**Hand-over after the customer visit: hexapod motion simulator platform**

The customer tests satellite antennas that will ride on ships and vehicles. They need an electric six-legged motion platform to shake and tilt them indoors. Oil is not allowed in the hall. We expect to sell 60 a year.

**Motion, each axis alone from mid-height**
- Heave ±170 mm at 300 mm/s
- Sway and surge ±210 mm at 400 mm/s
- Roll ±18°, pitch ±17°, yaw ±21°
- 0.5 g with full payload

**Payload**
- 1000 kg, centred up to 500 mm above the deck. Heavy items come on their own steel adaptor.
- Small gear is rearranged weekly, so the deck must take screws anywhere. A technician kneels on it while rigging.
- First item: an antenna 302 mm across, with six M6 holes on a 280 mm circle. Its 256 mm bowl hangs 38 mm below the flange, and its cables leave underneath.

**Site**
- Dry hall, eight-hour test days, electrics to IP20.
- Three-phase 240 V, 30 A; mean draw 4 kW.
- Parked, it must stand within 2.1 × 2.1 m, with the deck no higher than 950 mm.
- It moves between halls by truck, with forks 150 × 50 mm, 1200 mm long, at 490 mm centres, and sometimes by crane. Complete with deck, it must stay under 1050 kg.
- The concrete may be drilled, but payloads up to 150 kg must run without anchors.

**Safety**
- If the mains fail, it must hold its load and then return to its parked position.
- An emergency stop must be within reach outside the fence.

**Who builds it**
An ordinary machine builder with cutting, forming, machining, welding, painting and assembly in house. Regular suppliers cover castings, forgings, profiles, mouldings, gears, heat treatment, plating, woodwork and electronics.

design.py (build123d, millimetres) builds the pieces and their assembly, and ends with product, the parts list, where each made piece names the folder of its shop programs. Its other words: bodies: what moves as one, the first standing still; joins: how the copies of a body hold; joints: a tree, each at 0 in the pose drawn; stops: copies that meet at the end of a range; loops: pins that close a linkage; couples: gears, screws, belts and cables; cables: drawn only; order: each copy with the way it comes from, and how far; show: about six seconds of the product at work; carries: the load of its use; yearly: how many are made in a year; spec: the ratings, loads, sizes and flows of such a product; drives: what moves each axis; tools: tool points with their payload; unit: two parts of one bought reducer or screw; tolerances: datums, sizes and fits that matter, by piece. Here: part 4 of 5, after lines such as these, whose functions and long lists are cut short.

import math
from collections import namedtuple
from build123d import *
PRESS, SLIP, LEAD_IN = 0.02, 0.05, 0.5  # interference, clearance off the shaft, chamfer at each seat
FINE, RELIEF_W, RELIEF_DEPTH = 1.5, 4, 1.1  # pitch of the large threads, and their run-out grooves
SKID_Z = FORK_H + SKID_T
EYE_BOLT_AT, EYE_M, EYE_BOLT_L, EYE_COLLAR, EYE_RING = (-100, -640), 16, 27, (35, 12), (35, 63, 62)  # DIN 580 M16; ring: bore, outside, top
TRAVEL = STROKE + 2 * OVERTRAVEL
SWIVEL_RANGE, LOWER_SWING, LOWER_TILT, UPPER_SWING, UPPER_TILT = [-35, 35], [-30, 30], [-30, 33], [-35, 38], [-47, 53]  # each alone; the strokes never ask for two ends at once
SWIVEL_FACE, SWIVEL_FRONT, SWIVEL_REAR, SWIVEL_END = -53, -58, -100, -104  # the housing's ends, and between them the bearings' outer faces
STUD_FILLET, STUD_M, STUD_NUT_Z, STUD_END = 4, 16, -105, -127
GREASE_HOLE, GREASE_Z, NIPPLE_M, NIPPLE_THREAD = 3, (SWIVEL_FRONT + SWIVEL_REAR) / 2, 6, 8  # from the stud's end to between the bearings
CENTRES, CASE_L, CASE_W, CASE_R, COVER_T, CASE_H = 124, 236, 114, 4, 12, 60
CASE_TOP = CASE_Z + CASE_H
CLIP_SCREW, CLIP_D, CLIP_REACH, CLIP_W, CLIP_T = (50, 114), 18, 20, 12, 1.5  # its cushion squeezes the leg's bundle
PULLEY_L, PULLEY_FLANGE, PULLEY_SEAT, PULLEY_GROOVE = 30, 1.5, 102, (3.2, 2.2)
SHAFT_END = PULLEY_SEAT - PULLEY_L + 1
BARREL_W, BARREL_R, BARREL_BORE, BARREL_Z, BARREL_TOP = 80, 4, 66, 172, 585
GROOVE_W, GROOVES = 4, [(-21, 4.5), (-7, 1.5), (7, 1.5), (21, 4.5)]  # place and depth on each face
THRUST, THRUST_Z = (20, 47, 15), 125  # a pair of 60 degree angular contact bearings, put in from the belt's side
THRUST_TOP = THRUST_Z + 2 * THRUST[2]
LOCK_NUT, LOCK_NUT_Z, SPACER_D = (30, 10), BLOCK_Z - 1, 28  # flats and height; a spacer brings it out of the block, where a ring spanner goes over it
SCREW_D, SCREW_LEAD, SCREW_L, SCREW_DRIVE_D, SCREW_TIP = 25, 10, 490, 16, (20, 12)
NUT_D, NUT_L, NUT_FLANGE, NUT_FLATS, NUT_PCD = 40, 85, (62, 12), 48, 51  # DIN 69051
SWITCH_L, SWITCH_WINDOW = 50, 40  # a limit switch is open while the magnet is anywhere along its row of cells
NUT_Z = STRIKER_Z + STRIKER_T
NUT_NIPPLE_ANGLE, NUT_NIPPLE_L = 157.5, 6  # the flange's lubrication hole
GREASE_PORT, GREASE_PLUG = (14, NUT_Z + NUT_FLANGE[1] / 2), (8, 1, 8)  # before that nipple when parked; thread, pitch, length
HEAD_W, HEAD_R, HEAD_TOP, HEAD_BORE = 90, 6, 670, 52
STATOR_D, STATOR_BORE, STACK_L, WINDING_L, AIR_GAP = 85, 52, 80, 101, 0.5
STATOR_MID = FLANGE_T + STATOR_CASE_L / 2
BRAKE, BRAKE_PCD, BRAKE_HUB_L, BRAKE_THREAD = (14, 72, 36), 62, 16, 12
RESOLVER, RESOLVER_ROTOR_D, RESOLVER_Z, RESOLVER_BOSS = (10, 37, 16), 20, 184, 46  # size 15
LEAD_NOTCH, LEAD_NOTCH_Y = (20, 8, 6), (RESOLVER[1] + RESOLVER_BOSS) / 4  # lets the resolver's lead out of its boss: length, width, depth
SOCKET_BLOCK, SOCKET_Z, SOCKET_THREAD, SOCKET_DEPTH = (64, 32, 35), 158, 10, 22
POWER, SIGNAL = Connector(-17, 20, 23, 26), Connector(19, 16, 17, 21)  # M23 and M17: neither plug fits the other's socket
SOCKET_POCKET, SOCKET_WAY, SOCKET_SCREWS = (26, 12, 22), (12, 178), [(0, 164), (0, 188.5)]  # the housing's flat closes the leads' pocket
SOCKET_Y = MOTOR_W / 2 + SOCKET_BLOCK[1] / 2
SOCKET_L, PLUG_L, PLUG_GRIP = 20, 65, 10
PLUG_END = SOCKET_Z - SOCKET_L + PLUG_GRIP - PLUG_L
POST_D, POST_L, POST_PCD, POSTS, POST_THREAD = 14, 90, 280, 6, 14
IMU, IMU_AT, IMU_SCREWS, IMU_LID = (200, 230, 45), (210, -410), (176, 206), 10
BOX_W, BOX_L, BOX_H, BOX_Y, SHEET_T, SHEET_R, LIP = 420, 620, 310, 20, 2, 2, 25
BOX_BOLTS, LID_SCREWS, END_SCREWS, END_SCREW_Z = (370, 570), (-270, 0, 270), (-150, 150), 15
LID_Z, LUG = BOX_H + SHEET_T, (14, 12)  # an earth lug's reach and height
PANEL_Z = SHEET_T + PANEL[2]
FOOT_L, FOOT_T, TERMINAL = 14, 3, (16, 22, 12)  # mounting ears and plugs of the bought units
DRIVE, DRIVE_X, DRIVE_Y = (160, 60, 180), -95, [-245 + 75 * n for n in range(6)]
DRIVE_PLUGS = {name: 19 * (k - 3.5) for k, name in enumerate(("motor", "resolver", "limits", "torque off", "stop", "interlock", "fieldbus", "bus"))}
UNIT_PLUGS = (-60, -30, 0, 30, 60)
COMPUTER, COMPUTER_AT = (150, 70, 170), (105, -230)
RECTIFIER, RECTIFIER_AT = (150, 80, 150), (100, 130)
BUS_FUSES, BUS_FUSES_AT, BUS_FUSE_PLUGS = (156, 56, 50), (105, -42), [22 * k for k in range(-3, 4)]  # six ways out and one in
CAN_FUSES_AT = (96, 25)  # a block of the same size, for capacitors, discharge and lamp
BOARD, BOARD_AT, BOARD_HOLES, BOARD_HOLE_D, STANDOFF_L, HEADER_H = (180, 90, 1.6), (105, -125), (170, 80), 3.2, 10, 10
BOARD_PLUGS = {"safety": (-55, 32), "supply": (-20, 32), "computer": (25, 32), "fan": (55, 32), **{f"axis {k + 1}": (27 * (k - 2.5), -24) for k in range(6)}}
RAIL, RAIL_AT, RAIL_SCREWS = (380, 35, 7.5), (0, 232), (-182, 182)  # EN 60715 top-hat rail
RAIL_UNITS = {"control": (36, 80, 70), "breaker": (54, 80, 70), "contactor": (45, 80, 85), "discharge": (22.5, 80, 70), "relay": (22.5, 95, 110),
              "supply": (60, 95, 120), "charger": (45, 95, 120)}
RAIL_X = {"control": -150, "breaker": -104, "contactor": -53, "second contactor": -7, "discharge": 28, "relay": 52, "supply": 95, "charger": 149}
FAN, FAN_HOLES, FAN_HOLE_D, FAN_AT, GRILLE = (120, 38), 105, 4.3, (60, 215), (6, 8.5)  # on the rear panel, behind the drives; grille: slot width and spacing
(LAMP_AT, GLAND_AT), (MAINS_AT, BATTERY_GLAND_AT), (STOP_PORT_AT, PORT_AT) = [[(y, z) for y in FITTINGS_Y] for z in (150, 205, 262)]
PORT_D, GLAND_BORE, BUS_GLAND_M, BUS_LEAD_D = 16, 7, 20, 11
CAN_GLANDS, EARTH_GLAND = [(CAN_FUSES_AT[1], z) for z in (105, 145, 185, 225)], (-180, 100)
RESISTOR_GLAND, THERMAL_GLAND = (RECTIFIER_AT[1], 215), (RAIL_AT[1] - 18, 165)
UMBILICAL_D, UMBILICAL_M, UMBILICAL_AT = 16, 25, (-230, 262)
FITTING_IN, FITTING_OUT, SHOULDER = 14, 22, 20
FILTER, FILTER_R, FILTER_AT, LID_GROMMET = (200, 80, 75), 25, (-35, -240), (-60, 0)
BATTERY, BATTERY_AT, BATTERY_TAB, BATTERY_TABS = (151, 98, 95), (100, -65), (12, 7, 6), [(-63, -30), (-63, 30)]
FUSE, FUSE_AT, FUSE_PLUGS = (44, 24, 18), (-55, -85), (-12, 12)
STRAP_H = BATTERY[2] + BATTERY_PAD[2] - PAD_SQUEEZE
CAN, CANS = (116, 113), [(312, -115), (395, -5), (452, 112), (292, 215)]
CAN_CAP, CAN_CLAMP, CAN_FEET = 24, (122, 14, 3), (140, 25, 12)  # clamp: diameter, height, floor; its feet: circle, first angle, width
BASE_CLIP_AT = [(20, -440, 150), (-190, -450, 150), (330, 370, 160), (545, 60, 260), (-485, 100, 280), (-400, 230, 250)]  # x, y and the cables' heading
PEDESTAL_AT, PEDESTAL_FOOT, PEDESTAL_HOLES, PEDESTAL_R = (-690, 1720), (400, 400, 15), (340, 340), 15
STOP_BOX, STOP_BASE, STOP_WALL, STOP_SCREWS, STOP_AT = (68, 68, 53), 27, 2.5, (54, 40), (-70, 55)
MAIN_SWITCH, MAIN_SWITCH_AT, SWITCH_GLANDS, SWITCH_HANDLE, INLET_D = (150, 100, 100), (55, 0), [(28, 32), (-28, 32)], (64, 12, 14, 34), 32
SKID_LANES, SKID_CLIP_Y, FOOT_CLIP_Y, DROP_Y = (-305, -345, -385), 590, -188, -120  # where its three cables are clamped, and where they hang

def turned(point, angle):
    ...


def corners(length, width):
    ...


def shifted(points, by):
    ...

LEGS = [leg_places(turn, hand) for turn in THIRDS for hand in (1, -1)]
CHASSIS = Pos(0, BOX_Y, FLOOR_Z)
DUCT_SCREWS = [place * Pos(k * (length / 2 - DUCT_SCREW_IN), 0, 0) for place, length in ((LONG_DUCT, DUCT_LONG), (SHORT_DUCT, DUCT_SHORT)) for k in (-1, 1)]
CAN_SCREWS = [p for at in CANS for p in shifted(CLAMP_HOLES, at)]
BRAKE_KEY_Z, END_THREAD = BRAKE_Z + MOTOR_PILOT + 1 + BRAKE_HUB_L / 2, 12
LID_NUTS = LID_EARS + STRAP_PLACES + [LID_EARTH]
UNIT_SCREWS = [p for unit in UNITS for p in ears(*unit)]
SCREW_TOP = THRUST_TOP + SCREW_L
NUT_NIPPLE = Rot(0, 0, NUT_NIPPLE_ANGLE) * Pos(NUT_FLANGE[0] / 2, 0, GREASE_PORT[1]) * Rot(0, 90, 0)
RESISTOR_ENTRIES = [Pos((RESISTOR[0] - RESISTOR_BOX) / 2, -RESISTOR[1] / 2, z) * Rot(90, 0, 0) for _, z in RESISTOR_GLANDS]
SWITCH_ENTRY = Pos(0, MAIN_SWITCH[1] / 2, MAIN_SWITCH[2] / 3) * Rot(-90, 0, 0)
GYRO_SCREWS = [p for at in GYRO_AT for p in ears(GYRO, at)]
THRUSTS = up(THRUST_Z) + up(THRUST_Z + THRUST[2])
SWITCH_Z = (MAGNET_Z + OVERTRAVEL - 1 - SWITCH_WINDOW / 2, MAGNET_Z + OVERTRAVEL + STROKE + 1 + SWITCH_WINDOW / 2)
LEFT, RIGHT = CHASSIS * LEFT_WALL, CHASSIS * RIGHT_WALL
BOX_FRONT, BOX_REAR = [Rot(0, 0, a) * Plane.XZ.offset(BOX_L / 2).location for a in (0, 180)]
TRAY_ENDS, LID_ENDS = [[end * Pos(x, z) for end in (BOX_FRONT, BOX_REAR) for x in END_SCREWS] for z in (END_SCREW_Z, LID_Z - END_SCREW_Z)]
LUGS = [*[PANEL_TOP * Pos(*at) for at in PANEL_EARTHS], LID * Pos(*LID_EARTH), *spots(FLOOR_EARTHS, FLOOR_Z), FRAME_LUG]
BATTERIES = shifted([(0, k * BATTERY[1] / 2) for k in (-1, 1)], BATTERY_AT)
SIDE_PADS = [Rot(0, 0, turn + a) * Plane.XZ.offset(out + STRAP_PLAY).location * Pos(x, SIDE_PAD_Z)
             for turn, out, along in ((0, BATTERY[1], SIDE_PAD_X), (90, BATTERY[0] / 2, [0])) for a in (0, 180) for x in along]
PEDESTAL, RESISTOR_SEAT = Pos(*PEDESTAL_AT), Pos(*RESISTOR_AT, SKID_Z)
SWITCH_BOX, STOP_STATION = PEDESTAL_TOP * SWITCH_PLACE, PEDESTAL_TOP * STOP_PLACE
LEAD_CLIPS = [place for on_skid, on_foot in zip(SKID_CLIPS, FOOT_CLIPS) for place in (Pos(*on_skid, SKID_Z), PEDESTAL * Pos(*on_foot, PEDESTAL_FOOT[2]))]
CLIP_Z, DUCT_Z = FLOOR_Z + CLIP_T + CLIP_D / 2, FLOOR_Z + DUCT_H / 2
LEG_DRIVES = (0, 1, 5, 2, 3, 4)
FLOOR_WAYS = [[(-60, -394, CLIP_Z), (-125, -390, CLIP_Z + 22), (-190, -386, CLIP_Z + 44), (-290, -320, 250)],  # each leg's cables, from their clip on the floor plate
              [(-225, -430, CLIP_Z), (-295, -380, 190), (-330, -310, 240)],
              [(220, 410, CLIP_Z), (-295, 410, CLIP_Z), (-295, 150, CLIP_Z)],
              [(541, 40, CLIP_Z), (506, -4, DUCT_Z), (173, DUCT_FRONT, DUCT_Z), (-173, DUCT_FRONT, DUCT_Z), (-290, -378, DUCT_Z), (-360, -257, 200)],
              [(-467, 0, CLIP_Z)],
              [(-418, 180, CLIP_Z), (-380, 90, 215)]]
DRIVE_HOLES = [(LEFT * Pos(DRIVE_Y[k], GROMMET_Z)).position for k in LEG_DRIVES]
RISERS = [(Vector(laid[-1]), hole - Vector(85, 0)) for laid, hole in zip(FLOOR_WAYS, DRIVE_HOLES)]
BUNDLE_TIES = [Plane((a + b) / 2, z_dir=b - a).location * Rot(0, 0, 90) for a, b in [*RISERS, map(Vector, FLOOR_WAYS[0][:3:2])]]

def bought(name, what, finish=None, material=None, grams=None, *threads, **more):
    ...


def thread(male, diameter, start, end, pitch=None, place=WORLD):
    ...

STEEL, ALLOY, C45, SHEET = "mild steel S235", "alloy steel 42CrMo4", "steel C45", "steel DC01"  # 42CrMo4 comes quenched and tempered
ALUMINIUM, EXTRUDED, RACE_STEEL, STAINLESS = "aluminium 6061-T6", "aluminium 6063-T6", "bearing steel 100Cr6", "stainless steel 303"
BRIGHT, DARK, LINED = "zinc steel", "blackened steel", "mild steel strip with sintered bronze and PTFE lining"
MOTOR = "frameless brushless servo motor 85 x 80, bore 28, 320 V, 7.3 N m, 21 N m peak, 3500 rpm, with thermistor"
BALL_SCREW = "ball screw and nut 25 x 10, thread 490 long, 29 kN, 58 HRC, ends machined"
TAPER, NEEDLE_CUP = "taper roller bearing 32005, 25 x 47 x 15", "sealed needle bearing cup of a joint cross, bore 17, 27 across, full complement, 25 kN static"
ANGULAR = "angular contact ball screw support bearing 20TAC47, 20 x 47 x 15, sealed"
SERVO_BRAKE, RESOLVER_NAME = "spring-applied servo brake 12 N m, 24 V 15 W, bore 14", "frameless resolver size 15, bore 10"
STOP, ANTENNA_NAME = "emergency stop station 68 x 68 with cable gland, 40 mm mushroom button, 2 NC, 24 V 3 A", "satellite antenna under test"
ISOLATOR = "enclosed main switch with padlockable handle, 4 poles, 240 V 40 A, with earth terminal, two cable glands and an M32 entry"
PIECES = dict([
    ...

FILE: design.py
    bought("Pulley washer", "shaft end washer 6.4 x 24 x 3", BRIGHT, "steel", 10), bought("Motor washer", "small washer ISO 7092, 8.4 x 15 x 1.6", BRIGHT, "steel", 1.5),
    bought("Swivel seal", "lip seal 40 x 47 x 4, NBR on a steel ring", "black rubber", "rubber NBR", 3),
    bought("Swivel nipple", "right-angled cone grease nipple, thread M6 x 1, hexagon 9", BRIGHT, "steel", 8.3, thread(True, NIPPLE_M, 0, -5.5)),
    bought("Nut nipple", "flush funnel grease nipple M6", BRIGHT, "steel", 1.1, thread(True, NIPPLE_M, 0, -NUT_NIPPLE_L)),
    bought("Grease plug", "screw plug DIN908 M8x1, steel, hexagon socket 4", DARK, "steel", 5.1, thread(True, GREASE_PLUG[0], 0, -GREASE_PLUG[2], GREASE_PLUG[1])),
    bought("Swivel bearing outer ring", TAPER, "ground steel", RACE_STEEL, 32), bought("Swivel bearing inner ring", TAPER, "ground steel", RACE_STEEL, 65),
    bought("Thrust bearing outer ring", ANGULAR, "ground steel", RACE_STEEL, 100), bought("Thrust bearing inner ring", ANGULAR, "ground steel", RACE_STEEL, 35),
    bought("Front bearing outer ring", "BEARING 6205"), bought("Front bearing inner ring", "BEARING 6205"),
    bought("Rear bearing outer ring", "BEARING 6202"), bought("Rear bearing inner ring", "BEARING 6202"),
    bought("Joint cross", "one-piece cross for a universal joint of size 27 x 70, forged, case-hardened and ground, drilled for grease", "grey steel", "steel 20MnCr5", 220),
    bought("Needle cup", NEEDLE_CUP, "bright steel", RACE_STEEL, 52), bought("Nipple cup", NEEDLE_CUP + ", with grease nipple", "bright steel", RACE_STEEL, 53),
    bought("Motor tie screw", "motor through bolt M5 x 190, socket head, 8.8", BRIGHT, "steel", 31, thread(True, 5, -190, -160)),
    bought("Eye circlip", "bore circlip DIN 472 27 x 1.2, groove 28.4 x 1.3", DARK, "spring steel", 1.8),
    bought("Tip circlip", "shaft circlip DIN 471 20 x 1.2, groove 19 x 1.3", DARK, "spring steel", 1.3),
    bought("Wave washer", "wave spring washer for bearing 6202, 34.6 x 29 x 0.4, 3 high when free, 60 N as fitted", "bright steel", "spring steel", 0.9, flexible=True),
    bought("Ball screw", BALL_SCREW, "bright steel", "bearing steel", 2000, thread(True, SCREW_D, THRUST_TOP, SCREW_TOP, SCREW_LEAD),
           thread(True, THRUST[0], PULLEY_SEAT, LOCK_NUT_Z + 3, 1), thread(False, 6, SHAFT_END, SHAFT_END + END_THREAD)),
    bought("Ball nut", BALL_SCREW, "grey steel", "bearing steel", 572, thread(False, SCREW_D, NUT_Z, NUT_Z + NUT_L, SCREW_LEAD),
           thread(False, NIPPLE_M, 0, -NIPPLE_THREAD, place=NUT_NIPPLE)),
    bought("Magnet", "MAGNET 8x8"), bought("Wear band", "piston guide tape 15 x 1.5, PTFE", "brown plastic", "PTFE", 6, flexible=True),
    bought("End cushion", "polyurethane buffer ring 58 x 36 x 40, 95 Shore A", "#c8752a plastic", "rubber", 76),
    bought("Head cushion", "polyurethane buffer ring 65 x 51 x 35, 95 Shore A", "#c8752a plastic", "rubber", 52),
    bought("Rod bush", "wrapped composite bush 50 x 55 x 20", "tin-plated steel", LINED, 62),
    bought("Rod wiper", "press-in rod wiper seal 50 x 60 x 7", "black rubber", "rubber", 15),
    bought("Breather", "sintered breather vent plug M6", "nickel", "brass", 15, thread(True, 6, 0, -6)),
    bought("Limit switch", "magnetic cylinder limit switch with a row of Hall cells, switching window 40 mm, groove clip, 24 V, normally closed", "black plastic", "PA6", 12),
    bought("Screw pulley", "timing pulley HTD 5M, 50 teeth, 25 mm belt, bore 16, keyway", DARK, C45, 1020),
    bought("Motor pulley", "timing pulley HTD 5M, 30 teeth, 25 mm belt, bore 19, keyway", DARK, C45, 305),
    bought("Timing belt", "high-power timing belt HTD 5M, 25 wide, endless, 450 long, 90 teeth", "black rubber", "rubber", 38, flexible=True),
    bought("Screw key", "parallel key DIN6885 A 5 x 5 x 20, steel C45", "bright steel", C45, 3.7),
    bought("Motor key", "parallel key DIN6885 A 6 x 6 x 20, steel C45", "bright steel", C45, 5.3),
    bought("Brake key", "parallel key DIN6885 A 5 x 5 x 14, steel C45", "bright steel", C45, 2.5),
    bought("Motor stator", MOTOR, "copper", "electrical steel and copper", 2240), bought("Motor rotor", MOTOR, "grey steel", "steel and magnets", 850),
    bought("Brake", SERVO_BRAKE, BRIGHT, "steel", 850), bought("Brake disc", SERVO_BRAKE, "grey steel", "steel", 60),
    bought("Resolver stator", RESOLVER_NAME, "copper", "steel", 65), bought("Resolver rotor", RESOLVER_NAME, "grey steel", "steel", 25),
    bought("Motor socket", "circular power connector M23, 6 pins, panel socket, thread M20 x 1.5, 630 V 28 A", "nickel", "brass", 45,
           thread(True, POWER.mount, 0, SOCKET_THREAD - 3), thread(True, POWER.coupling, -SOCKET_L, -5, 1)),
    bought("Signal socket", "circular signal connector M17, 12 pins, panel socket, thread M16 x 1.5, 60 V 3 A", "nickel", "brass", 26,
           thread(True, SIGNAL.mount, 0, SOCKET_THREAD - 3, FINE), thread(True, SIGNAL.coupling, -SOCKET_L, -5, 1)),
    bought("Motor plug", "circular power plug M23, 6 pins, keyed, quarter-turn lock, 630 V 28 A", "nickel", "brass", 110, thread(False, POWER.coupling, PLUG_L - PLUG_GRIP, PLUG_L, 1)),
    bought("Signal plug", "circular signal plug M17, 12 pins, keyed, quarter-turn lock, 60 V 3 A", "nickel", "brass", 60, thread(False, SIGNAL.coupling, PLUG_L - PLUG_GRIP, PLUG_L, 1)),
    bought("Cable clip", "cushioned loop clamp for a cable bundle of 18 mm, M5", BRIGHT, "steel", 12),
    *[bought(name, "cushioned loop clamp for a cable of 16 mm, M5", BRIGHT, "steel", 11) for name in ("Frame clip", "Supply clip")],
    bought("Stop lead clip", "cushioned loop clamp for a cable of 7 mm, M5", BRIGHT, "steel", 7),
    bought("Long duct", "slotted wiring duct 40 x 40, 680 long", "black plastic", "PVC", 170),
    bought("Long duct cover", "wiring duct cover 40, 680 long", "black plastic", "PVC", 70),
    bought("Short duct", "slotted wiring duct 40 x 40, 220 long", "black plastic", "PVC", 55),
    bought("Short duct cover", "wiring duct cover 40, 220 long", "black plastic", "PVC", 23),
    bought("Bus capacitor", "DC bus capacitor 10000 uF 400 V in an insulating sleeve, with bleed resistor and 32 A DC fuse under its cap", "#565b5e plastic", "aluminium", 1600),
    bought("Capacitor clamp", "insulating nylon cup clamp for a capacitor of 116 mm, three feet M5", "#3c4043 plastic", "PA6", 55),
    bought("Main switch", ISOLATOR, "light grey plastic", "PC", 620, thread(False, INLET_D, 0, -FITTING_IN - 2, place=SWITCH_ENTRY)),
    bought("Main switch handle", ISOLATOR, "red plastic", "PC", 45),
    bought("Bus fuse block", "covered fuse block, six ways of two fuses 20 A 500 V DC", "dark grey plastic", "PA6", 420),
    bought("Capacitor fuse block", "covered fuse block, six ways of two fuses 500 V DC: four of 32 A, one of 20 A, one of 1 A", "dark grey plastic", "PA6", 420),
    bought("Bus lamp", "LED indicator 60 to 400 V DC, 1 W, panel, M16 x 1.5", "red plastic", "PC", 7, thread(True, PORT_D, 0, -FITTING_IN, FINE)),
    bought("Discharge relay", "DC relay, normally closed, 440 V 25 A, with force-guided auxiliary contact, coil 24 V, rail clip", "dark grey plastic", "PA6", 160),
    bought("Eye bolt", "eye bolt DIN580 M16, 700 kg, steel C15E", DARK, "steel", 273, thread(True, EYE_M, 0, -EYE_BOLT_L)),
    *[bought(name, "nylon cable tie, 4.8 wide, tail cut off", "white plastic", "PA6", 1) for name in ("Bundle tie", "Umbilical tie")],
    bought("Stop station", STOP, "yellow plastic", "PC", 150), bought("Emergency stop button", STOP, "red plastic", "PC", 40),
    bought("Servo drive", "servo drive 320 V DC bus, 10 A, 28 A peak, resolver input, two limit inputs, quick-stop input, two-channel safe torque off", "grey plastic", "aluminium", 2400),
    bought("Motion computer", "fanless real-time motion computer 24 V 40 W, Ethernet, fieldbus and stop input", "dark grey paint", "aluminium", 2200),
    bought("Rectifier", "three-phase rectifier 240 V 30 A with soft start, fused brake chopper and battery boost input", "grey plastic", "aluminium", 3200),
    bought("Braking resistor", "wirewound braking resistor 15 ohm 1500 W in a slotted steel cage, terminal box with glands and thermal switch, 2 NC", "dark grey paint", "steel", 6000),
    bought("DIN rail", "top-hat rail EN 60715 35 x 7.5, 380 long", BRIGHT, "steel", 135),
    bought("Earth lug", "ring terminal M5, 6 mm2, right-angled", "tin", "copper", 4),
    bought("Circuit breaker", "circuit breaker, 3 poles, 240 V 32 A, rail clip", "white plastic", "PA6", 360),
    bought("Control breaker", "circuit breaker, 2 poles, 240 V 6 A, rail clip", "white plastic", "PA6", 240),
    bought("Contactor", "contactor, 4 poles, 240 V 40 A, with mirror and auxiliary contacts, coil 24 V, rail clip", "dark grey plastic", "PA6", 520),
    bought("Safety relay", "two-channel safety relay 24 V with cross-fault and feedback monitoring, instant and delayed outputs, rail clip", "yellow plastic", "PA6", 200),
    bought("Power supply", "power supply 240 V to 24 V 10 A, rail clip", "aluminium", "aluminium", 900),
    bought("Battery charger", "battery charger and DC UPS 24 V 10 A, four times that for half a minute, with fuse, rail clip", "aluminium", "aluminium", 600),
    bought("Board standoff", "male-female hexagon standoff M3 x 10 + 5, brass", "brass", "brass", 2, thread(True, 3, 0, -5), thread(False, 3, STANDOFF_L, 3)),
    bought("Fan", "axial fan 120 x 120 x 38, 24 V 7 W, metal frame", "black plastic", "aluminium", 420),
    bought("Grommet", "soft push-in cable bushing, bore 30, for a 40 mm hole in 2 mm sheet", "black rubber", "rubber", 7, flexible=True),
    bought("Mains inlet", "power inlet connector, 3 poles and earth, 240 V 32 A, M32 x 1.5", "nickel", "brass", 120, thread(True, INLET_D, 0, -FITTING_IN)),
    bought("Ethernet socket", "circular connector M12 D, 4 pins, panel, M16 x 1.5", "nickel", "brass", 25, thread(True, PORT_D, 0, -FITTING_IN, FINE)),
    bought("Operator socket", "circular connector M12 A, 8 pins, panel, M16 x 1.5", "nickel", "brass", 25, thread(True, PORT_D, 0, -FITTING_IN, FINE)),
    *[bought(name, "cable gland M25 x 1.5, cable 9 to 17 mm", "black plastic", "PA6", 22, thread(True, UMBILICAL_M, 0, -FITTING_IN)) for name in ("Umbilical gland", "Supply gland")],
    bought("Gland nut", "hex lock nut M25 x 1.5", "nickel", "brass", 8, thread(False, UMBILICAL_M, 0, 3.5)),
    bought("Bus gland", "cable gland M20 x 1.5, cable 7 to 13 mm", "black plastic", "PA6", 14, thread(True, BUS_GLAND_M, 0, -FITTING_IN)),
    bought("Bus gland nut", "hex lock nut M20 x 1.5", "nickel", "brass", 5, thread(False, BUS_GLAND_M, 0, 3)),
    bought("Cable gland", "cable gland M16 x 1.5, cable 4 to 8 mm", "black plastic", "PA6", 9, thread(True, PORT_D, 0, -FITTING_IN, FINE)),
    bought("Fitting nut", "hex lock nut M16 x 1.5", "nickel", "brass", 3, thread(False, PORT_D, 0, 3, FINE)),
    bought("Mains filter", "three-phase mains filter and line choke 240 V 36 A", "#70767b paint", "steel", 3800),
    bought("Battery", "sealed lead-acid battery 12 V 12 Ah", "black plastic", "ABS", 3800),
    bought("Battery pad", "self-adhesive EPDM foam pad 85 x 180 x 10", "black rubber", "foam", 23),
    bought("Side pad", "self-adhesive EPDM foam strip 20 x 12 x 4", "black rubber", "foam", 0.15),
    bought("Battery fuse", "bolt-in fuse 32 V 40 A in a covered holder", "black plastic", "PA6", 35),
    bought("Antenna base", ANTENNA_NAME, "dark grey paint", "aluminium", 4200, prop=True),
    bought("Radome", ANTENNA_NAME, "#dfe8ee plastic", "ASA", 640, prop=True),
    bought("Inertial unit", "inertial reference unit 200 x 230 x 45", "aluminium", "aluminium", 2400,
           *[thread(False, 5, IMU[2], IMU[2] - IMU_LID, place=Pos(*p)) for p in GYRO_SCREWS]),
    bought("Rate gyro", "rate gyro module", "aluminium", "aluminium", 60),
    bought("Puck antenna", "GPS puck antenna 40 x 30 with self-adhesive base", "white plastic", "ABS", 40),
    bought("Junction box", "signal junction box 60 x 110 x 52", "#a9afa8 paint", "aluminium", 350),
])

# Copies in one leg, by the body that carries them; those of the universal joints follow below
LEG_BODIES = {
    "base": {"Swivel housing": 1, "Swivel dowel": 1, "Ring washer": 1, "Ring nut": 1, "Swivel bearing outer ring": 2, "Swivel seal": 2},
    "stud": {"Stud yoke": 1, "Swivel bearing inner ring": 2, "Seal sleeve": 1, "Dust cap": 1, "Stud nut": 1, "Swivel nipple": 1},
    "barrel": {"Flange yoke": 1, "Belt cover": 1, "Belt cover screw": 6, "Dowel": 2, "Belt housing": 1, "Barrel screw": 4, "Bearing block": 1, "Thrust bearing outer ring": 2,
               "Retainer ring": 1, "End cushion": 1, "Head cushion": 1, "Barrel": 1, "Breather": 1, "Limit switch": 2, "Cylinder head": 1, "Head screw": 4, "Rod bush": 1,
               "Rod wiper": 1, "Timing belt": 1, "Front shield": 1, "Stator housing": 1, "Rear shield": 1, "Brake housing": 1, "Motor cap": 1,
               "Motor tie screw": 4, "Motor screw": 4, "Motor washer": 4, "Motor stator": 1, "Front bearing outer ring": 1, "Rear bearing outer ring": 1,
               "Wave washer": 1, "Brake": 1, "Brake screw": 3, "Resolver stator": 1, "Socket block": 1, "Socket block screw": 2, "Motor socket": 1,
               "Motor plug": 1, "Signal socket": 1, "Signal plug": 1, "Grease plug": 1, "Cable clip": 1, "Clip screw": 1},
    "rod": {"Ball nut": 1, "Striker ring": 1, "Magnet": 2, "Piston screw": 6, "Piston": 1, "Wear band": 2, "Guide key": 2, "Rod": 1, "Jam nut": 1, "Rod yoke": 1,
            "Nut nipple": 1, "Rod set screw": 1},
    "screw": {"Ball screw": 1, "Thrust bearing inner ring": 2, "Bearing spacer": 1, "Lock nut": 1, "Tip guide": 1, "Tip circlip": 1, "Screw pulley": 1, "Screw key": 1},
    "rotor": {"Motor shaft": 1, "Motor rotor": 1, "Motor key": 1, "Brake key": 1, "Front bearing inner ring": 1, "Rear bearing inner ring": 1,
              "Brake disc": 1, "Resolver rotor": 1, "Motor pulley": 1},
    "platform": {"Upper flange yoke": 1},
}
SHARED = {  # pieces whose copies lie on several bodies of a leg: how many on each, and the bodies in their order
    "Yoke screw": (4, ["barrel", "platform"]),
    "Joint cross": (1, ["lower cross", "upper cross"]), "Nipple cup": (1, ["barrel", "platform"]),
    "Needle cup": (1, ["stud", "stud", "barrel", "rod", "rod", "platform"]), "Eye circlip": (2, ["stud", "barrel", "rod", "platform"]),
    "Pulley washer": (1, ["screw", "rotor"]), "Pulley screw": (1, ["screw", "rotor"]),
}
PER_LEG = {name: count for pieces in LEG_BODIES.values() for name, count in pieces.items()}
ON_PLATFORM = {"Top plate": 1, "Frame tube": 3, "Joint pad": 3, "Deck": 1, "Deck screw": 15, "Fixture plate": 1, "Fixture screw": 4, "Antenna post": POSTS,
               "Post screw": POSTS, "Antenna base": 1, "Radome": 1, "Antenna screw": POSTS, "Inertial unit": 1, "Inertial unit screw": 4, "Upright": 2,
               "Upright screw": 4, "Rung": 2, "Rate gyro": 3, "Gyro screw": 6, "Junction box": 1, "Junction screw": 2, "Stand base": 1, "Stand screw": 3,
               "Feed bracket": 1, "Feed bracket screw": 2, "Frame clip screw": 1, "Pad dowel": 6, "Skirt screw": 1, "Puck antenna": 1}
FRAME_FITTINGS = ["Frame clip-1", "Earth lug-7"]
NUMBERED = list(enumerate(LEGS, 1))
X, Y, Z = Vector(1, 0, 0), Vector(0, 1, 0), Vector(0, 0, 1)


def copies(name, count, after=0):
    return [f"{name}-{after + k + 1}" for k in range(count)]


def of(n, name, body=None):
    """The copies of a piece in leg n."""
    if body:
        count, bodies = SHARED[name]
        return [copy for k, carrier in enumerate(bodies) if carrier == body for copy in copies(name, count, count * ((n - 1) * len(bodies) + k))]
    return copies(name, PER_LEG[name], (n - 1) * PER_LEG[name])


def cups(n, body):
    return of(n, "Nipple cup", body) + of(n, "Needle cup", body)


def point(frame, *at):
    return (frame * Pos(*at)).position


def way(frame, direction):
    return point(frame, *direction) - frame.position


def bodies():
    found = {"base": [], "platform": [copy for name, count in ON_PLATFORM.items() for copy in copies(name, count)] + [*FRAME_FITTINGS, "Earth screw-4"]}
    for n, _ in NUMBERED:
        lots = [(body, of(n, name)) for body, pieces in LEG_BODIES.items() for name in pieces]
        lots += [(body, of(n, name, body)) for name, (_, carriers) in SHARED.items() for body in dict.fromkeys(carriers)]
        for body, names in lots:
            found.setdefault(body if body in ("base", "platform") else f"{body} {n}", []).extend(names)
    return found


def leg_joints(n, leg):
    def joint(name, on_body, moves, frame, axis, travel=None, kind="hinge"):
        entry = {"name": f"{name} {n}", "type": kind, "on": on_body, "moves": moves, "at": frame.position, "axis": way(frame, axis)}
        return entry | ({"range": travel} if travel else {})

    barrel = f"barrel {n}"
    chain = [joint("swivel", "base", f"stud {n}", leg.stud, Z, SWIVEL_RANGE),
             joint("lower swing", f"stud {n}", f"lower cross {n}", leg.stud, X, LOWER_SWING),
             joint("lower tilt", f"lower cross {n}", barrel, leg.foot, X * leg.hand, LOWER_TILT),
             joint("leg", barrel, f"rod {n}", leg.axis * Pos(0, 0, HEAD_TOP), Z, [0, TRAVEL], "slide"),
             joint("upper swing", f"rod {n}", f"upper cross {n}", leg.rod, X, UPPER_SWING),
             joint("ball screw", barrel, f"screw {n}", leg.axis * THRUSTS[1], Z),
             joint("motor", barrel, f"rotor {n}", leg.shaft, Z)]
    return chain + [joint("upper tilt", f"upper cross {n}", "platform", leg.top, -X, UPPER_TILT)] * (n == 1)


def leg_joins(n):
    yokes = {"stud": f"Stud yoke-{n}", "rod": f"Rod yoke-{n}", "barrel": f"Flange yoke-{n}", "platform": f"Upper flange yoke-{n}"}
    pressed = [("Swivel bearing outer ring", "Swivel housing"), ("Dowel", "Belt housing"), ("Rod bush", "Cylinder head"), ("Rod wiper", "Cylinder head"),
               ("Swivel seal", "Swivel housing"), ("Front bearing inner ring", "Motor shaft"), ("Rear bearing inner ring", "Motor shaft")]
    bonded = [("Motor stator", "Stator housing"), ("Motor rotor", "Motor shaft"), ("Resolver rotor", "Motor shaft"), ("Resolver stator", "Motor cap"),
              ("Magnet", "Striker ring"), ("End cushion", "Bearing block"), ("Head cushion", "Cylinder head")]
    return [*[[cup, yoke, "press"] for body, yoke in yokes.items() for cup in cups(n, body)],
            *[[clip, yoke, "snap"] for body, yoke in yokes.items() for clip in of(n, "Eye circlip", body)],
            [f"Tip circlip-{n}", f"Ball screw-{n}", "snap"],  # all circlips are sprung into their grooves with pliers
            *[[copy, f"{host}-{n}", "press"] for name, host in pressed for copy in of(n, name)],
            [f"Swivel dowel-{n}", f"{'Right' if n % 2 else 'Left'} bracket-{(n + 1) // 2}", "press"],
            *[[copy, f"{host}-{n}", "glue"] for name, host in bonded for copy in of(n, name)],
            *[[copy, f"Barrel-{n}", "clamp"] for copy in of(n, "Limit switch")]]  # each switch's own set screw spreads it in the groove


ON_RAIL = ["Control breaker-1", "Circuit breaker-1", "Contactor-1", "Contactor-2", "Discharge relay-1", "Safety relay-1", "Power supply-1", "Battery charger-1"]
DUCTS = {duct: duct.replace("duct", "duct cover") for duct in ("Long duct-1", "Short duct-1")}
# All welds are MIG welds, made before painting. Tabs and dowels place the twelve joints; after welding their centres are measured into the motion computer.
JOINS = [
    *[[tube, "Skid plate-1", "weld"] for tube in copies("Fork tube", 4) + copies("Skid foot", 2)],
    *[[f"Corner plate-{k}", f"Base member-{m}", "weld"] for k in (1, 2, 3) for m in (1, 2, 3) if k != m],
    *[["Floor plate-1", member, "weld"] for member in copies("Base member", 3) + copies("Corner plate", 3)],
    *[[pin, f"{host}-{k + 1}", "press"] for name, host in (("Corner dowel", "Corner plate"), ("Pad dowel", "Joint pad")) for k in range(3) for pin in copies(name, 2, 2 * k)],
    *[[f"{side} bracket-{k}", f"Corner plate-{k}", "weld"] for k in (1, 2, 3) for side in ("Right", "Left")],
    *[[f"Right bracket-{k}", f"Left bracket-{k}", "weld"] for k in (1, 2, 3)],
    *[[copy, "Top plate-1", "weld"] for copy in copies("Frame tube", 3) + copies("Joint pad", 3)],
    *[[f"Frame tube-{k + 1}", f"Joint pad-{m % 3 + 1}", "weld"] for k in range(3) for m in (k, k - 1)],
    *[["Pedestal post-1", plate, "weld"] for plate in ("Pedestal foot-1", "Pedestal head-1")],
    *[[can, clamp, "clamp"] for can, clamp in zip(copies("Bus capacitor", 4), copies("Capacitor clamp", 4))],
    *[[nut, "Chassis tray-1", "press"] for nut in copies("Tray nut", 10)],
    *[[nut, "Chassis cover-1", "press"] for nut in copies("Cover nut", len(LID_NUTS + LID_ENDS))],
    *[[unit, "DIN rail-1", "snap"] for unit in ON_RAIL],  # by a sprung slide, drawn as a barb
    *[[cover, duct, "snap"] for duct, cover in DUCTS.items()],
    *[[pad, "Battery strap-1", "glue"] for pad in ["Battery pad-1", *copies("Side pad", len(SIDE_PADS))]], ["Puck antenna-1", "Deck-1", "glue"],
    *[[rung, upright, "glue"] for rung in copies("Rung", 2) for upright in copies("Upright", 2)],
    *[join for n, _ in NUMBERED for join in leg_joins(n)],
]


# Order of assembly

def put(names, direction=None, travel=60):
    step = {"put": [names] if isinstance(names, str) else names}
    return step | ({} if direction is None else {"from": direction, "travel": travel})

def group(name, *steps):
    return {"group": name, "steps": list(steps)}


SWING_IN, SWING_PIVOT, SWING_WAY = 26, (23, -19), [(-5, 2), (-1, 4), (-10, 5), (0, 60)]  # how a cross leaves a yoke's empty eyes, as (x, z)


def swing_in(names, yoke, cross_moves):
    """One trunnion goes deep into its eye, and the other is swung into its own; either the cross or the yoke is moved."""
    sign, seen_from = (1, yoke) if cross_moves else (-1, yoke * Rot(0, -SWING_IN, 0))
    return put(names) | {"turn": {"at": point(yoke, SWING_PIVOT[0], 0, SWING_PIVOT[1]), "axis": way(yoke, Y), "angle": sign * SWING_IN},
                         "path": [way(seen_from, (x, 0, z)) * sign for x, z in SWING_WAY]}


def build_joint(n, cross, flange, fork):
    """On the bench: both yokes are hung on the cross, then cups and circlips go in under the press. Flange and fork are (body, frame)."""
    steps = [swing_in(of(n, "Joint cross", cross), flange[1], True), swing_in(f"{fork[0].capitalize()} yoke-{n}", fork[1], False)]
    for body, frame in (flange, fork):
        eyes = zip(cups(n, body), of(n, "Eye circlip", body), (X, -X))
        steps += [put(name, way(frame, side), 30) for cup, clip, side in eyes for name in (cup, clip)]
    return steps


def behind_bracket(n, leg, *pieces):
    """Each piece comes down behind the bracket's wall, and goes on along the swivel by so much."""
    return [{"put": [f"{name}-{n}"], "path": [way(leg.stud, Z) * -back, way(leg.bracket, Y) * 150]} for name, back in pieces]


def mount_swivel(n, leg):
    """The housing is made fast before the stud is in it, so that a socket reaches the ring nut."""
    swivel = way(leg.stud, Z)
    outer, inner, seals = (of(n, f"Swivel {name}") for name in ("bearing outer ring", "bearing inner ring", "seal"))
    return [group(f"swivel {n}", put(f"Swivel housing-{n}"), *[put(rings[k], side, 30) for k, side in enumerate((swivel, -swivel)) for rings in (outer, inner, seals)]),
            put(f"Swivel dowel-{n}", swivel, 20), put(f"@swivel {n}", swivel), *behind_bracket(n, leg, ("Ring washer", 35), ("Ring nut", 32))]


def build_leg(n, leg):
    out, across, under = way(leg.axis, Z), way(leg.axis, X), way(leg.motor, Y)

    def fit(names, direction=None, travel=60):
        return put([copy for name in names.split(", ") for copy in of(n, name)], direction, travel)

    thrust = list(zip(of(n, "Thrust bearing outer ring"), of(n, "Thrust bearing inner ring")))
    return [
        group(f"rotor {n}", fit("Motor shaft"), fit("Motor rotor", out, 170), fit("Front bearing outer ring, Front bearing inner ring", -out, 80),
              fit("Rear bearing outer ring, Rear bearing inner ring", out, 80), fit("Motor key, Brake key", across, 20)),
        group(f"stator {n}", fit("Stator housing"), fit("Motor stator", out, 120)),
        group(f"cap {n}", fit("Motor cap"), fit("Resolver stator", -out, 30)),
        group(f"motor {n}", fit("Front shield"), put(f"@rotor {n}", out, 90), put(f"@stator {n}", out, 190), fit("Wave washer", out, 70),
              fit("Rear shield", out, 80), fit("Brake, Brake disc", out), fit("Brake screw", out), fit("Resolver rotor", out, 30), fit("Brake housing", out),
              put(f"@cap {n}", out, 40), fit("Motor tie screw", out, 210), fit("Socket block", under, 30), fit("Socket block screw", under),
              fit("Motor socket", -out, 20), fit("Signal socket", -out, 20)),
        group(f"spindle {n}", fit("Ball screw, Ball nut"), fit("Nut nipple", way(leg.axis * NUT_NIPPLE, Z), 20), fit("Piston", out, 450),
              fit("Striker ring", -out, 150), fit("Magnet", -out, 20),
              fit("Piston screw", -out, 40), fit("Tip guide", out, 30), fit("Tip circlip", out, 20), fit("Rod", out, 430), fit("Rod set screw", across, 20),
              *[put(copy, way(leg.axis, side) * k, 40) for name, side in (("Guide key", Y), ("Wear band", X)) for copy, k in zip(of(n, name), (1, -1))]),
        group(f"head {n}", fit("Cylinder head"), fit("Rod bush", out), fit("Rod wiper", out, 20), fit("Head cushion", -out, 70)),
        group(f"foot {n}", fit("Belt cover"), fit("Flange yoke", -out, 20), put(of(n, "Yoke screw", "barrel"), -out),
              *build_joint(n, "lower cross", ("barrel", leg.foot), ("stud", leg.stud)), fit("Seal sleeve", -way(leg.stud, Z), 80)),
        group(f"rod end {n}", fit("Upper flange yoke"), *build_joint(n, "upper cross", ("platform", leg.top), ("rod", leg.rod)),
              fit("Jam nut", -out, 40)),
        group(f"leg {n}", fit("Bearing block"), put(list(thrust[1]), -out), put(list(thrust[0]), -out), fit("Retainer ring", -out, 30), fit("End cushion", out, 20),
              put(f"@spindle {n}", out, 140), fit("Bearing spacer", -out, 70), fit("Lock nut", -out, 70), fit("Barrel", out, 550), fit("Breather", across, 20),
              fit("Grease plug", -across, 20), put(f"@head {n}", out, 160), fit("Head screw", out, 130), fit("Belt housing", -out, 70), fit("Barrel screw", -out, 130), fit("Dowel", -out, 20),
              put(f"@motor {n}", out, 70), fit("Motor washer", out, 200), fit("Motor screw", out, 230), fit("Screw key", across, 10),
              group(f"pulleys {n}", fit("Screw pulley, Motor pulley"), {"put": of(n, "Timing belt"), "in_place": "wound"}), put(f"@pulleys {n}", -out),
              *[put(of(n, name, "screw") + of(n, name, "rotor"), -out, 30) for name in ("Pulley washer", "Pulley screw")],
              put(f"@foot {n}", -out, 30), fit("Belt cover screw", -out, 40), put(f"@rod end {n}", out, 40), fit("Limit switch", under, 20),
              fit("Motor plug, Signal plug", -out, 12), fit("Cable clip", under, 20), fit("Clip screw", under, 20)),
    ]


def mount_leg(n, leg):
    """A finished leg goes into its swivel's bearings by its stud."""
    return [put(f"@leg {n}", way(leg.stud, Z), SWIVEL_FACE - STUD_END + 1), *behind_bracket(n, leg, ("Dust cap", 28), ("Stud nut", 23), ("Swivel nipple", 10))]


ORDER = [
    put(copies("Fork tube", 4) + copies("Skid foot", 2)), put("Skid plate-1", Z),
    group("base", put(copies("Corner plate", 3)), put(copies("Corner dowel", 6), Z, 20), put(copies("Base member", 3), Z), put("Floor plate-1", Z),
          put(copies("Right bracket", 3), Z), put(copies("Left bracket", 3), Z, 160)),
    put("@base", Z), put(copies("Base bolt", 9) + copies("Eye bolt", 3), Z),
    group("panel", put("Mounting panel-1"), put(["DIN rail-1", *copies("Earth lug", 3)], Z), put(copies("Panel screw", 5), Z, 20),
          put(copies("Board standoff", 6), Z, 20), put("Interlock board-1", Z), put(copies("Board screw", 6), Z, 20), put(ON_RAIL, Z),
          put([*copies("Servo drive", 6), "Motion computer-1", "Rectifier-1", "Capacitor fuse block-1", "Bus fuse block-1"], Z, 200), put(copies("Unit screw", len(UNIT_SCREWS)), Z, 220)),
    group("chassis", put("Chassis tray-1"), put(copies("Tray nut", 6), -Z, 10), put(copies("Tray nut", 2, 6), Y, 10), put(copies("Tray nut", 2, 8), -Y, 10),
          {"put": ["@panel"], "path": [Z * LIP, Y * -BOX_L]}, put(copies("Grommet", 6), -X, 20),
          put(["Umbilical gland-1", *copies("Cable gland", 2, 1), *copies("Bus gland", 5)], X, 20),
          put(["Gland nut-3", *copies("Fitting nut", 2, 4), *copies("Bus gland nut", 5)], -X, 13),
          put([*copies("Supply gland", 2), "Ethernet socket-1", "Operator socket-1", "Cable gland-1", "Bus lamp-1"], -X, 30),
          put(copies("Gland nut", 2) + copies("Fitting nut", 4), X, 20)),
    group("vent", put("Vent panel-1"), put("Fan-1", -Y), put(copies("Fan screw", 4), Y), put(copies("Fan nut", 4), -Y, 10)),
    put("@chassis", Z), *[{"put": [f"Chassis bolt-{k}"], "path": [Z * 45, Y * math.copysign(60, y)]} for k, (_, y) in enumerate(corners(*BOX_BOLTS), 1)],
    group("cover", put("Chassis cover-1"), put(copies("Cover nut", 9), -Z, 10), put(copies("Cover nut", 2, 9), Y, 10), put(copies("Cover nut", 2, 11), -Y, 10),
          put("Grommet-7", Z, 20)),
    put("@cover", Z, 40), put(copies("Chassis cover screw", 6), Z, 20),
    put("Front panel-1", -Y, 20), put(copies("Chassis cover screw", 4, 6), -Y, 20), put("@vent", Y), put(copies("Chassis cover screw", 4, 10), Y, 20),
    put(["Mains filter-1", "Battery fuse-1", "Earth lug-4", "Battery-1"], Z), put("Battery-2", Z, 110),
    group("strap", put("Battery strap-1"), put("Battery pad-1", -Z, 110),
          *[{"put": [f"Side pad-{k}"], "path": [way(pad, -Z) * 10, Z * -STRAP_H]} for k, pad in enumerate(SIDE_PADS, 1)]),
    put("@strap", Z, 110), put(copies("Top screw", 8), Z, 20),
    put(copies("Capacitor clamp", 4), Z), put(copies("Capacitor screw", len(CAN_SCREWS)), Z, BOX_H), put(copies("Bus capacitor", 4), Z),
    put([*DUCTS, *copies("Cable clip", 6, 6), *copies("Earth lug", 2, 4)], Z),
    put(copies("Duct screw", len(DUCT_SCREWS)) + copies("Clip screw", 6, 6) + copies("Earth screw", 3), Z), put(list(DUCTS.values()), Z, 20),
    put("Braking resistor-1", Z), put(copies("Cage screw", 4), Z, 20),
    put("Pedestal foot-1", Z), put("Pedestal post-1", Z), put("Pedestal head-1", Z),
    put(copies("Supply clip", 4) + copies("Stop lead clip", 2), Z), put(copies("Lead clip screw", len(LEAD_CLIPS)), Z, 20),
    put("Stop station-1", Z), put(copies("Station screw", 4), Z, 40), put("Emergency stop button-1", Z),
    put(["Main switch-1", "Main switch handle-1"], Z), put(copies("Main switch screw", 2), Z, 20), put("Mains inlet-1", X, 30),
    *[step for n, leg in NUMBERED for step in mount_swivel(n, leg)],
    *[step for n, leg in NUMBERED for step in build_leg(n, leg) + mount_leg(n, leg)],
    *[group(f"pad {k + 1}", put(f"Joint pad-{k + 1}"), put(copies("Pad dowel", 2, 2 * k), Z, 20)) for k in range(3)],
    group("frame", put("Top plate-1"), *[put(f"@pad {k + 1}", -Z) for k in range(3)], put(copies("Frame tube", 3), -Z, 80), put("Skirt screw-1", -Y, 20),
          put(FRAME_FITTINGS, -Z), put(["Frame clip screw-1", "Earth screw-4"], -Z, 20)),
    put("@frame", Z, 100),
    *[put(screw, -way(leg.top, Z), 110) for n, leg in NUMBERED for screw in of(n, "Yoke screw", "platform")],
    put("Deck-1", Z), put(copies("Deck screw", 15), Z),
    group("fixture", put("Fixture plate-1"), put(copies("Antenna post", POSTS), Z), put(copies("Post screw", POSTS), -Z, 30)),
    group("cradle", put("Inertial unit-1"), put(copies("Upright", 2), Z), put(copies("Upright screw", 4), -Z), put(copies("Rung", 2), X, 120),
          put(copies("Rate gyro", 3), Z), put(copies("Gyro screw", 6), Z, 20)),
    put("@fixture", Z), put(copies("Fixture screw", 4), Z), put("@cradle", Z), put(copies("Inertial unit screw", 4), Z, 80),
    put(["Junction box-1", "Stand base-1", "Puck antenna-1"], Z), put(copies("Junction screw", 2) + copies("Stand screw", 3), Z, 90),
    put("Feed bracket-1", Z), put(copies("Feed bracket screw", 2), Z, 30),
    # the antenna's own screws, which hold its radome, are not drawn
    put("Antenna base-1", Z), put(copies("Antenna screw", POSTS), Z, 30), put("Radome-1", Z),
    {"put": [*copies("Bundle tie", len(BUNDLE_TIES)), "Umbilical tie-1"], "in_place": "tied"},
]


# Wiring

ORANGE, BLUE, EARTH = "#e8701f rubber", "#2f9fd8 rubber", "#9ab82a rubber"
SHEATH, LEAD, WHITE, RED, GREEN = "black rubber", "grey rubber", "white rubber", "red rubber", "#3fae8c rubber"
BEND = 5  # radius of a cable's bends, in diameters


def rounded(points, radius):
    """Stations (point, direction) along straight runs whose corners are rounded."""
    runs = [Vector(b) - Vector(a) for a, b in zip(points, points[1:])]
    reaches = [0, *[radius * math.tan(math.radians(a.get_angle(b)) / 2) for a, b in zip(runs, runs[1:])], 0]
    room = [min(1, run.length / (a + b + SLIP)) for run, a, b in zip(runs, reaches, reaches[1:])]
    reaches = [reach * min(a, b) for reach, a, b in zip(reaches, [1, *room], [*room, 1])]
    stations = []
    for start, run, before, after in zip(points, runs, reaches, reaches[1:]):
        along = (before, run.length - after) if run.length - before - after > 2 else (run.length - after if before else 0,)
        stations += [(Vector(start) + run.normalized() * s, run.normalized()) for s in along if s > SLIP or not stations]
    return stations


def cable(d, finish, *stretches):
    """Each stretch is a body and the corners of the way on it; the cable hangs free from one stretch to the next."""
    return {"d": d, "finish": finish, "through": [[body, *station] for body, points in stretches for station in rounded(points, BEND * d)]}


def inside(d, finish, *points):
    return cable(d, finish, ("base", [point(CHASSIS, *p) for p in points]))


def arch(d, finish, start, end, height, *via):
    """A wire in the chassis that rises from one terminal, runs level, and drops onto another."""
    return inside(d, finish, start, *[(*p[:2], height) for p in (start, *via, end)], end)


def drive_plug(k, name, aside=0):
    return DRIVE_X + DRIVE_PLUGS[name], DRIVE_Y[k] + aside, PANEL_Z + DRIVE[2] + TERMINAL[2]


def unit_plug(size, at, k, aside=0):
    return at[0] + UNIT_PLUGS[k], at[1] + aside, PANEL_Z + size[2] + TERMINAL[2]


def rectifier(k, aside=0):
    return unit_plug(RECTIFIER, RECTIFIER_AT, k, aside)


def computer(k):
    return unit_plug(COMPUTER, COMPUTER_AT, k)


def rail(name, side, aside=0):
    """A terminal on the front (-1) or rear (1) shoulder of a unit on the rail, or on its top (0)."""
    return RAIL_X[name] + aside, RAIL_AT[1] + 32 * side, PANEL_Z + RAIL[2] + RAIL_UNITS[name.split()[-1]][2] - SHOULDER * abs(side)


def bus_fuse(k, aside=0, block=BUS_FUSES_AT):
    return block[0] + BUS_FUSE_PLUGS[k], block[1] + aside, PANEL_Z + BUS_FUSES[2] + TERMINAL[2]


def can_fuse(k, aside=0):
    return bus_fuse(k, aside, CAN_FUSES_AT)


def board(name):
    return *shifted([BOARD_PLUGS[name]], BOARD_AT)[0], PANEL_Z + STANDOFF_L + BOARD[2] + HEADER_H


def battery(k):
    return *shifted(BATTERY_TABS, BATTERIES[k // 2])[k % 2], LID_Z + BATTERY[2] + BATTERY_TAB[2]


def lug(k):
    return tuple(point(CHASSIS.inverse() * LUGS[k], 0, *LUG))


# The middle of each leg's cable loop, which is longer than any pose asks and bends at six diameters or more
BELLIES = [(180, -515, 175), (-80, -570, 175), (495, 370, 150), (590, 210, 165), (-570, 245, 150), (-365, 400, 160)]
POLES = (-16.5, -5.5, 5.5, 16.5)  # across a contactor: three phases and the battery boost


def leg_cables(n, leg):
    """Power with brake, resolver and both limit switches: one bundle from the leg's clip, in a free loop to the floor, and on to its drive."""
    barrel, drive, (x, y, heading), hand = f"barrel {n}", LEG_DRIVES[n - 1], BASE_CLIP_AT[n - 1], leg.hand
    under, clip_z = hand * (CASE_W / 2 + CLIP_T + CLIP_D / 2), CLIP_SCREW[1] - CLIP_REACH
    held = [point(leg.axis, CLIP_SCREW[0] - run, under, clip_z) for run in (0, 30)]
    laid = [Vector(x, y, CLIP_Z) - turned((15, 0), heading), *FLOOR_WAYS[n - 1], BUNDLE_TIES[n - 1].position, RISERS[n - 1][1], DRIVE_HOLES[n - 1]]
    stations = [*[(barrel, *station) for station in rounded(held, 60)], ("base", Vector(BELLIES[n - 1]), (laid[0] - held[-1]).normalized()),
                *[("base", *station) for station in rounded(laid, 60)]]
    groove, face, (lower, upper) = GROOVES[0][0], hand * (BARREL_W / 2 + 4), [z - SWITCH_L / 2 for z in SWITCH_Z]
    feet = [[(CENTRES + hand * kind.x, hand * SOCKET_Y, CASE_TOP + PLUG_END)] for kind in (POWER, SIGNAL)]
    feet += [[(groove, face, lower), (groove, face, CASE_TOP + 20), (CENTRES - 42, under, CASE_TOP + 15)],
             [(groove, face, upper), (groove, face, lower + 120), (groove + 9, face, lower + 70), (groove + 9, face, CASE_TOP + 27), (CENTRES - 35, under, CASE_TOP + 22)]]
    cores = [(11, ORANGE, drive_plug(drive, "motor"), 3.7, -1.5), (8, ORANGE, drive_plug(drive, "resolver"), -5.1, 2.1),
             (4, LEAD, drive_plug(drive, "limits", -5), -1.5, -7), (4, LEAD, drive_plug(drive, "limits", 5), -5.5, -4.5)]
    found = []
    for foot, (d, finish, plug, u, v) in zip(feet, cores):
        side, middle = way(leg.axis, Z) * hand, []
        for (*_, before), (body, at, direction) in zip(stations[:1] + stations, stations):
            side -= (before + direction) * side.dot(direction) / (1 + before.dot(direction))
            middle.append([body, at + side * u + direction.cross(side) * v, direction])
        first, last, end = middle[0][1], middle[-1][1], point(CHASSIS, *plug)
        start = [*[point(leg.axis, *p) for p in foot], first + way(leg.axis, X) * (foot[-1][0] - CLIP_SCREW[0]), first]
        ends = cable(d, finish, (barrel, start))["through"][:-1], cable(d, finish, ("base", [last, (end.X, last.Y, last.Z), end]))["through"][1:]
        found.append({"d": d, "finish": finish, "through": ends[0] + middle + ends[1]})
    return found


def motor_leads(n, leg):
    """Winding, brake and resolver, each by one sleeved lead past the brake and through the socket block to the back of its socket."""
    beside, way_z, notch_z, pins_z = (BRAKE[1] + STATOR_D) / 4, SOCKET_WAY[1], RESOLVER_Z + LEAD_NOTCH[2] - 2, SOCKET_Z + SOCKET_THREAD - 3
    leads = [(3, RED, [(2, beside, STATOR_MID + WINDING_L / 2 - 3), (2, beside, way_z + 2)], (POWER.x + 6, SOCKET_Y + 3)),
             (2, WHITE, [(5, BRAKE[1] / 2 - 1, way_z)], (POWER.x + 7, SOCKET_Y - 1)),
             (1.5, BLUE, [(-2, RESOLVER[1] / 2 - 1, notch_z), (-2, beside, notch_z), (-2, beside, way_z)], (SIGNAL.x - 5, SOCKET_Y + 1))]
    return [cable(d, finish, (f"barrel {n}", [point(leg.motor, *p) for p in (*run, (*pin, run[-1][2]), (*pin, pins_z))])) for d, finish, run, pin in leads]


def pedestal_cables():
    """Mains and battery lead from the main switch, and the stop button's lead: down the pedestal, over the floor and the skid's edge to their glands."""
    starts = [*[point(SWITCH_BOX, MAIN_SWITCH[0] / 2 + FITTING_OUT, *at) for at in SWITCH_GLANDS], point(STOP_STATION, -STOP_BOX[0] / 2 - FITTING_OUT, 0, STOP_BASE / 2)]
    stop, drop_y, foot_y, found = rail("relay", 1, 6), PEDESTAL_AT[1] + DROP_Y, PEDESTAL_AT[1] + FOOT_CLIP_Y, []
    to_relay = [point(CHASSIS, *p) for p in ((-150, *GLAND_AT), (-110, RAIL_AT[1], 185), (*stop[:2], 185), stop)]
    leads = [(UMBILICAL_D, SHEATH, MAINS_AT, -306, []), (UMBILICAL_D, SHEATH, BATTERY_GLAND_AT, -326, []), (GLAND_BORE, LEAD, GLAND_AT, -342, to_relay)]
    for start, lane, (d, finish, gland, turn_x, rest) in zip(starts, SKID_LANES, leads):
        x, end, (on_foot, on_skid) = start.X, point(LEFT, *gland, FITTING_IN), [z + CLIP_T + d / 2 for z in (PEDESTAL_FOOT[2], SKID_Z)]
        down = [start, (x, drop_y, start.Z), (x, drop_y, on_foot), (x, foot_y + CLIP_W / 2, on_foot)]
        across = [(x, foot_y - CLIP_W / 2, on_foot), (x, foot_y - 50, on_foot), (x, foot_y - 150, d / 2), (lane, SKID_CLIP_Y + 400, d / 2), (lane, SKID_CLIP_Y + 250, d / 2),
                  (lane, SKID_CLIP_Y + 80, on_skid), (lane, SKID_CLIP_Y - 45, on_skid), (turn_x, end.Y, end.Z), end]
        found.append(cable(d, finish, ("base", down), ("base", across + rest)))
    return found


def earth_wiring():
    """The mounting panel is the earth bar: one lead from the mains cable, one to the cover, one to the base."""
    main, to_lid, to_base, lid, base = [lug(k) for k in range(5)]
    (gland_y, gland_z), drop, pin_z = EARTH_GLAND, (LID_GROMMET[0], LID_GROMMET[1] + 3.5), MAINS_AT[1] - 5
    return [inside(4.5, EARTH, (FITTING_IN - BOX_W / 2, MAINS_AT[0], pin_z), (main[0], MAINS_AT[0], pin_z), (*main[:2], pin_z - 40), main),
            inside(4.5, EARTH, to_lid, (*to_lid[:2], 280), (*drop, 280), (*drop, LID_Z + 45), (*lid[:2], LID_Z + 45), lid),
            arch(4.5, EARTH, to_base, base, gland_z, (8, to_base[1]), (8, gland_y), (base[0], gland_y))]


def mains_wiring():
    inlet_x, lid_z, (hole_x, hole_y) = FITTING_IN - BOX_W / 2, LID_Z + FILTER[2] / 2 + 10, LID_GROMMET
    found = [arch(9, SHEATH, rail("breaker", -1, -9), rail("control", 1), 160), arch(6, LEAD, rail("control", -1), rail("supply", 1, -15), 215)]
    for k in (-1, 0, 1):
        feed, y, pole = rail("breaker", 1, 18 * k), MAINS_AT[0] - 5 * k, POLES[k + 1]
        found += [inside(4.5, SHEATH, (inlet_x, y, MAINS_AT[1]), (feed[0], y, MAINS_AT[1]), (*feed[:2], MAINS_AT[1]), feed),
                  arch(4.5, SHEATH, rail("contactor", 1, pole), rail("second contactor", 1, -pole), 130 - 10 * k),
                  arch(4.5, SHEATH, rail("second contactor", -1, -pole), rectifier(0, 7 * k), 200)]
    for k, end, height in ((-1, rail("breaker", -1, 9), 250), (1, rail("contactor", -1, POLES[1]), 250)):
        gland_x = FILTER_AT[0] + k * FILTER[0] / 2
        turn_x, drop = gland_x + 55 * k, (hole_x + 7 * k, hole_y - 4)
        found.append(inside(11, SHEATH, (gland_x, FILTER_AT[1], lid_z), (turn_x, FILTER_AT[1], lid_z), (turn_x, FILTER_AT[1] + 90, lid_z + 85),
                            (*drop, lid_z + 85), (*drop, height), (*end[:2], height), end))
    return found


def bus_wiring():
    boost, lamp = POLES[-1], can_fuse(1)
    found = [arch(9, RED, can_fuse(2), rail("discharge", -1), 280), arch(9, WHITE, rail("discharge", 1), rectifier(4, 9), 202),
             inside(5, RED, lamp, (*lamp[:2], 195), (10, 100, 195), (0, 176, 195), (-170, *LAMP_AT), (FITTING_IN - BOX_W / 2, *LAMP_AT)),
             arch(6, RED, rail("charger", 1, -10), rail("contactor", -1, boost), 235), arch(6, RED, rail("contactor", 1, boost), rail("second contactor", -1, -boost), 140),
             arch(6, RED, rail("second contactor", 1, -boost), rectifier(2, -5), 245), arch(6, SHEATH, rail("charger", 1, -17), rectifier(2, 5), 225)]
    for colour, aside, height in ((RED, -5, 245), (SHEATH, 5, 255)):
        found += [arch(8, colour, rectifier(3, aside), bus_fuse(6, -aside), height), arch(8, colour, rectifier(1, aside), can_fuse(0, -aside), height - 30)]
    return found + [arch(9, RED, bus_fuse(k), drive_plug(k, "bus"), 230 + 10 * k) for k in range(6)]


def capacitor_cables():
    """From their fuses through the right wall; three go into the side of a cap, the foremost into its top."""
    found = []
    for k, (n, gland) in enumerate(zip((1, 3, 2, 0), CAN_GLANDS)):
        fuse, hub, cap = can_fuse(6 - k), Vector(BOX_W / 2 + 75, *gland), Vector(CANS[n][0], CANS[n][1] - BOX_Y, CAN[1] - CAN_CAP / 2)
        side = cap + Vector(hub.X - cap.X, hub.Y - cap.Y).normalized() * CAN[0] / 2
        over = [cap + Vector(-55, 20, 120), cap + Vector(-15, 40, CAN_CAP / 2 - 3)]
        found.append(inside(BUS_LEAD_D, SHEATH if n else LEAD, fuse, (fuse[0], *gland), (BOX_W / 2 + FITTING_OUT, *gland), hub, *([side] if n else over)))
    return found


def resistor_cables():
    """From the chopper, and from the safety relay to the thermal switch."""
    leads, found = [(BUS_LEAD_D, rectifier(4), RESISTOR_GLAND), (GLAND_BORE, rail("relay", 0, 7), THERMAL_GLAND)], []
    for (d, (x, _, z), gland), entry in zip(leads, RESISTOR_ENTRIES):
        end, out = point(RESISTOR_SEAT * entry, 0, 0, FITTING_OUT), point(RIGHT, *gland, FITTING_OUT + BEND * d)
        run = [point(CHASSIS, x, gland[0], z), point(CHASSIS, x, *gland), point(RIGHT, *gland, -FITTING_IN), out, (out.X, BOX_Y + BOX_L / 2, out.Z - 30), end - Y * 55, end]
        found.append(cable(d, SHEATH, ("base", run)))
    return found


def control_wiring():
    wall_x, (hole_x, hole_y), desk = FITTING_IN - BOX_W / 2, LID_GROMMET, rail("relay", -1)
    fan = point(BOX_REAR, FAN_AT[0] - FAN[0] / 2, FAN_AT[1] + FAN[0] / 3, -FAN[1] / 2)
    found = [arch(7, RED, rail("supply", 1, 15), rail("charger", -1, 14), 180), arch(7, LEAD, rail("relay", -1, 7), drive_plug(5, "torque off", 6), 245),
             arch(6, RED, rail("charger", -1, -14), board("supply"), 290), arch(5, LEAD, rail("second contactor", 0), board("safety"), 270),
             arch(5, BLUE, rail("relay", 1, -6), rail("contactor", 0, -15), 175), arch(5, BLUE, rail("relay", -1, -6), rail("second contactor", 0, 8), 155),
             arch(5, LEAD, rail("contactor", 0), rail("second contactor", 0, -8), 160), arch(3, BLUE, rail("second contactor", 0, 15), rail("discharge", 0), 125),
             arch(4, BLUE, rail("relay", 0), rail("discharge", 0, -6), 150), arch(5, WHITE, rail("relay", 0, -7), drive_plug(5, "stop", 6), 228),
             arch(5, WHITE, drive_plug(0, "stop", -6), computer(3), 230, (0, -285), (100, -285)),
             arch(5, RED, board("computer"), computer(4), 225), arch(5, BLUE, computer(0), drive_plug(0, "fieldbus", -6), 245),
             inside(3, RED, board("fan"), (*board("fan")[:2], 280), (board("fan")[0], fan.Y, 280), fan + X * 30, fan),
             inside(5, BLUE, (wall_x, *PORT_AT), (computer(1)[0], *PORT_AT), (*computer(1)[:2], PORT_AT[1]), computer(1)),
             inside(6, LEAD, (wall_x, *STOP_PORT_AT), (desk[0], *STOP_PORT_AT), desk),
             arch(4, RED, rail("charger", -1), rail("relay", 1), 200)]
    found += [arch(4.5, SHEATH, battery(k), (FUSE_AT[0] + x, FUSE_AT[1], LID_Z + FUSE[2] + TERMINAL[2]), LID_Z + 130) for k, x in zip((2, 1), FUSE_PLUGS)]
    found += [arch(5, BLUE, drive_plug(k, "fieldbus", 6), drive_plug(k + 1, "fieldbus", -6), 230) for k in range(5)]
    found += [arch(7, LEAD, drive_plug(k, "torque off", 6), drive_plug(k + 1, "torque off", -6), 230) for k in range(5)]
    found += [arch(5, WHITE, drive_plug(k, "stop", 6), drive_plug(k + 1, "stop", -6), 230) for k in range(5)]
    found += [arch(5, LEAD, board(f"axis {k + 1}"), drive_plug(k, "interlock"), 255 + 6 * k, (-10 + 6 * k, DRIVE_Y[k])) for k in range(6)]
    (gland_y, gland_z), plus, minus = BATTERY_GLAND_AT, rail("charger", 1, 5), rail("charger", 1, 11)
    for k, colour, dx, rest in ((0, RED, -3, [(-160, gland_y - 4, 295), (-160, gland_y - 4, gland_z), (wall_x, gland_y - 4, gland_z)]), (3, SHEATH, 3, [(*minus[:2], 295), minus])):
        tab, drop = battery(k), (hole_x + dx, hole_y + 9)
        found.append(inside(4.5, colour, tab, (*tab[:2], LID_Z + 140), (*drop, LID_Z + 140), (*drop, 295), *rest))
    return found + [inside(4.5, RED, (wall_x, gland_y + 4, gland_z), (-165, gland_y + 4, gland_z), (-130, gland_y, gland_z + 12), (*plus[:2], gland_z + 12), plus)]
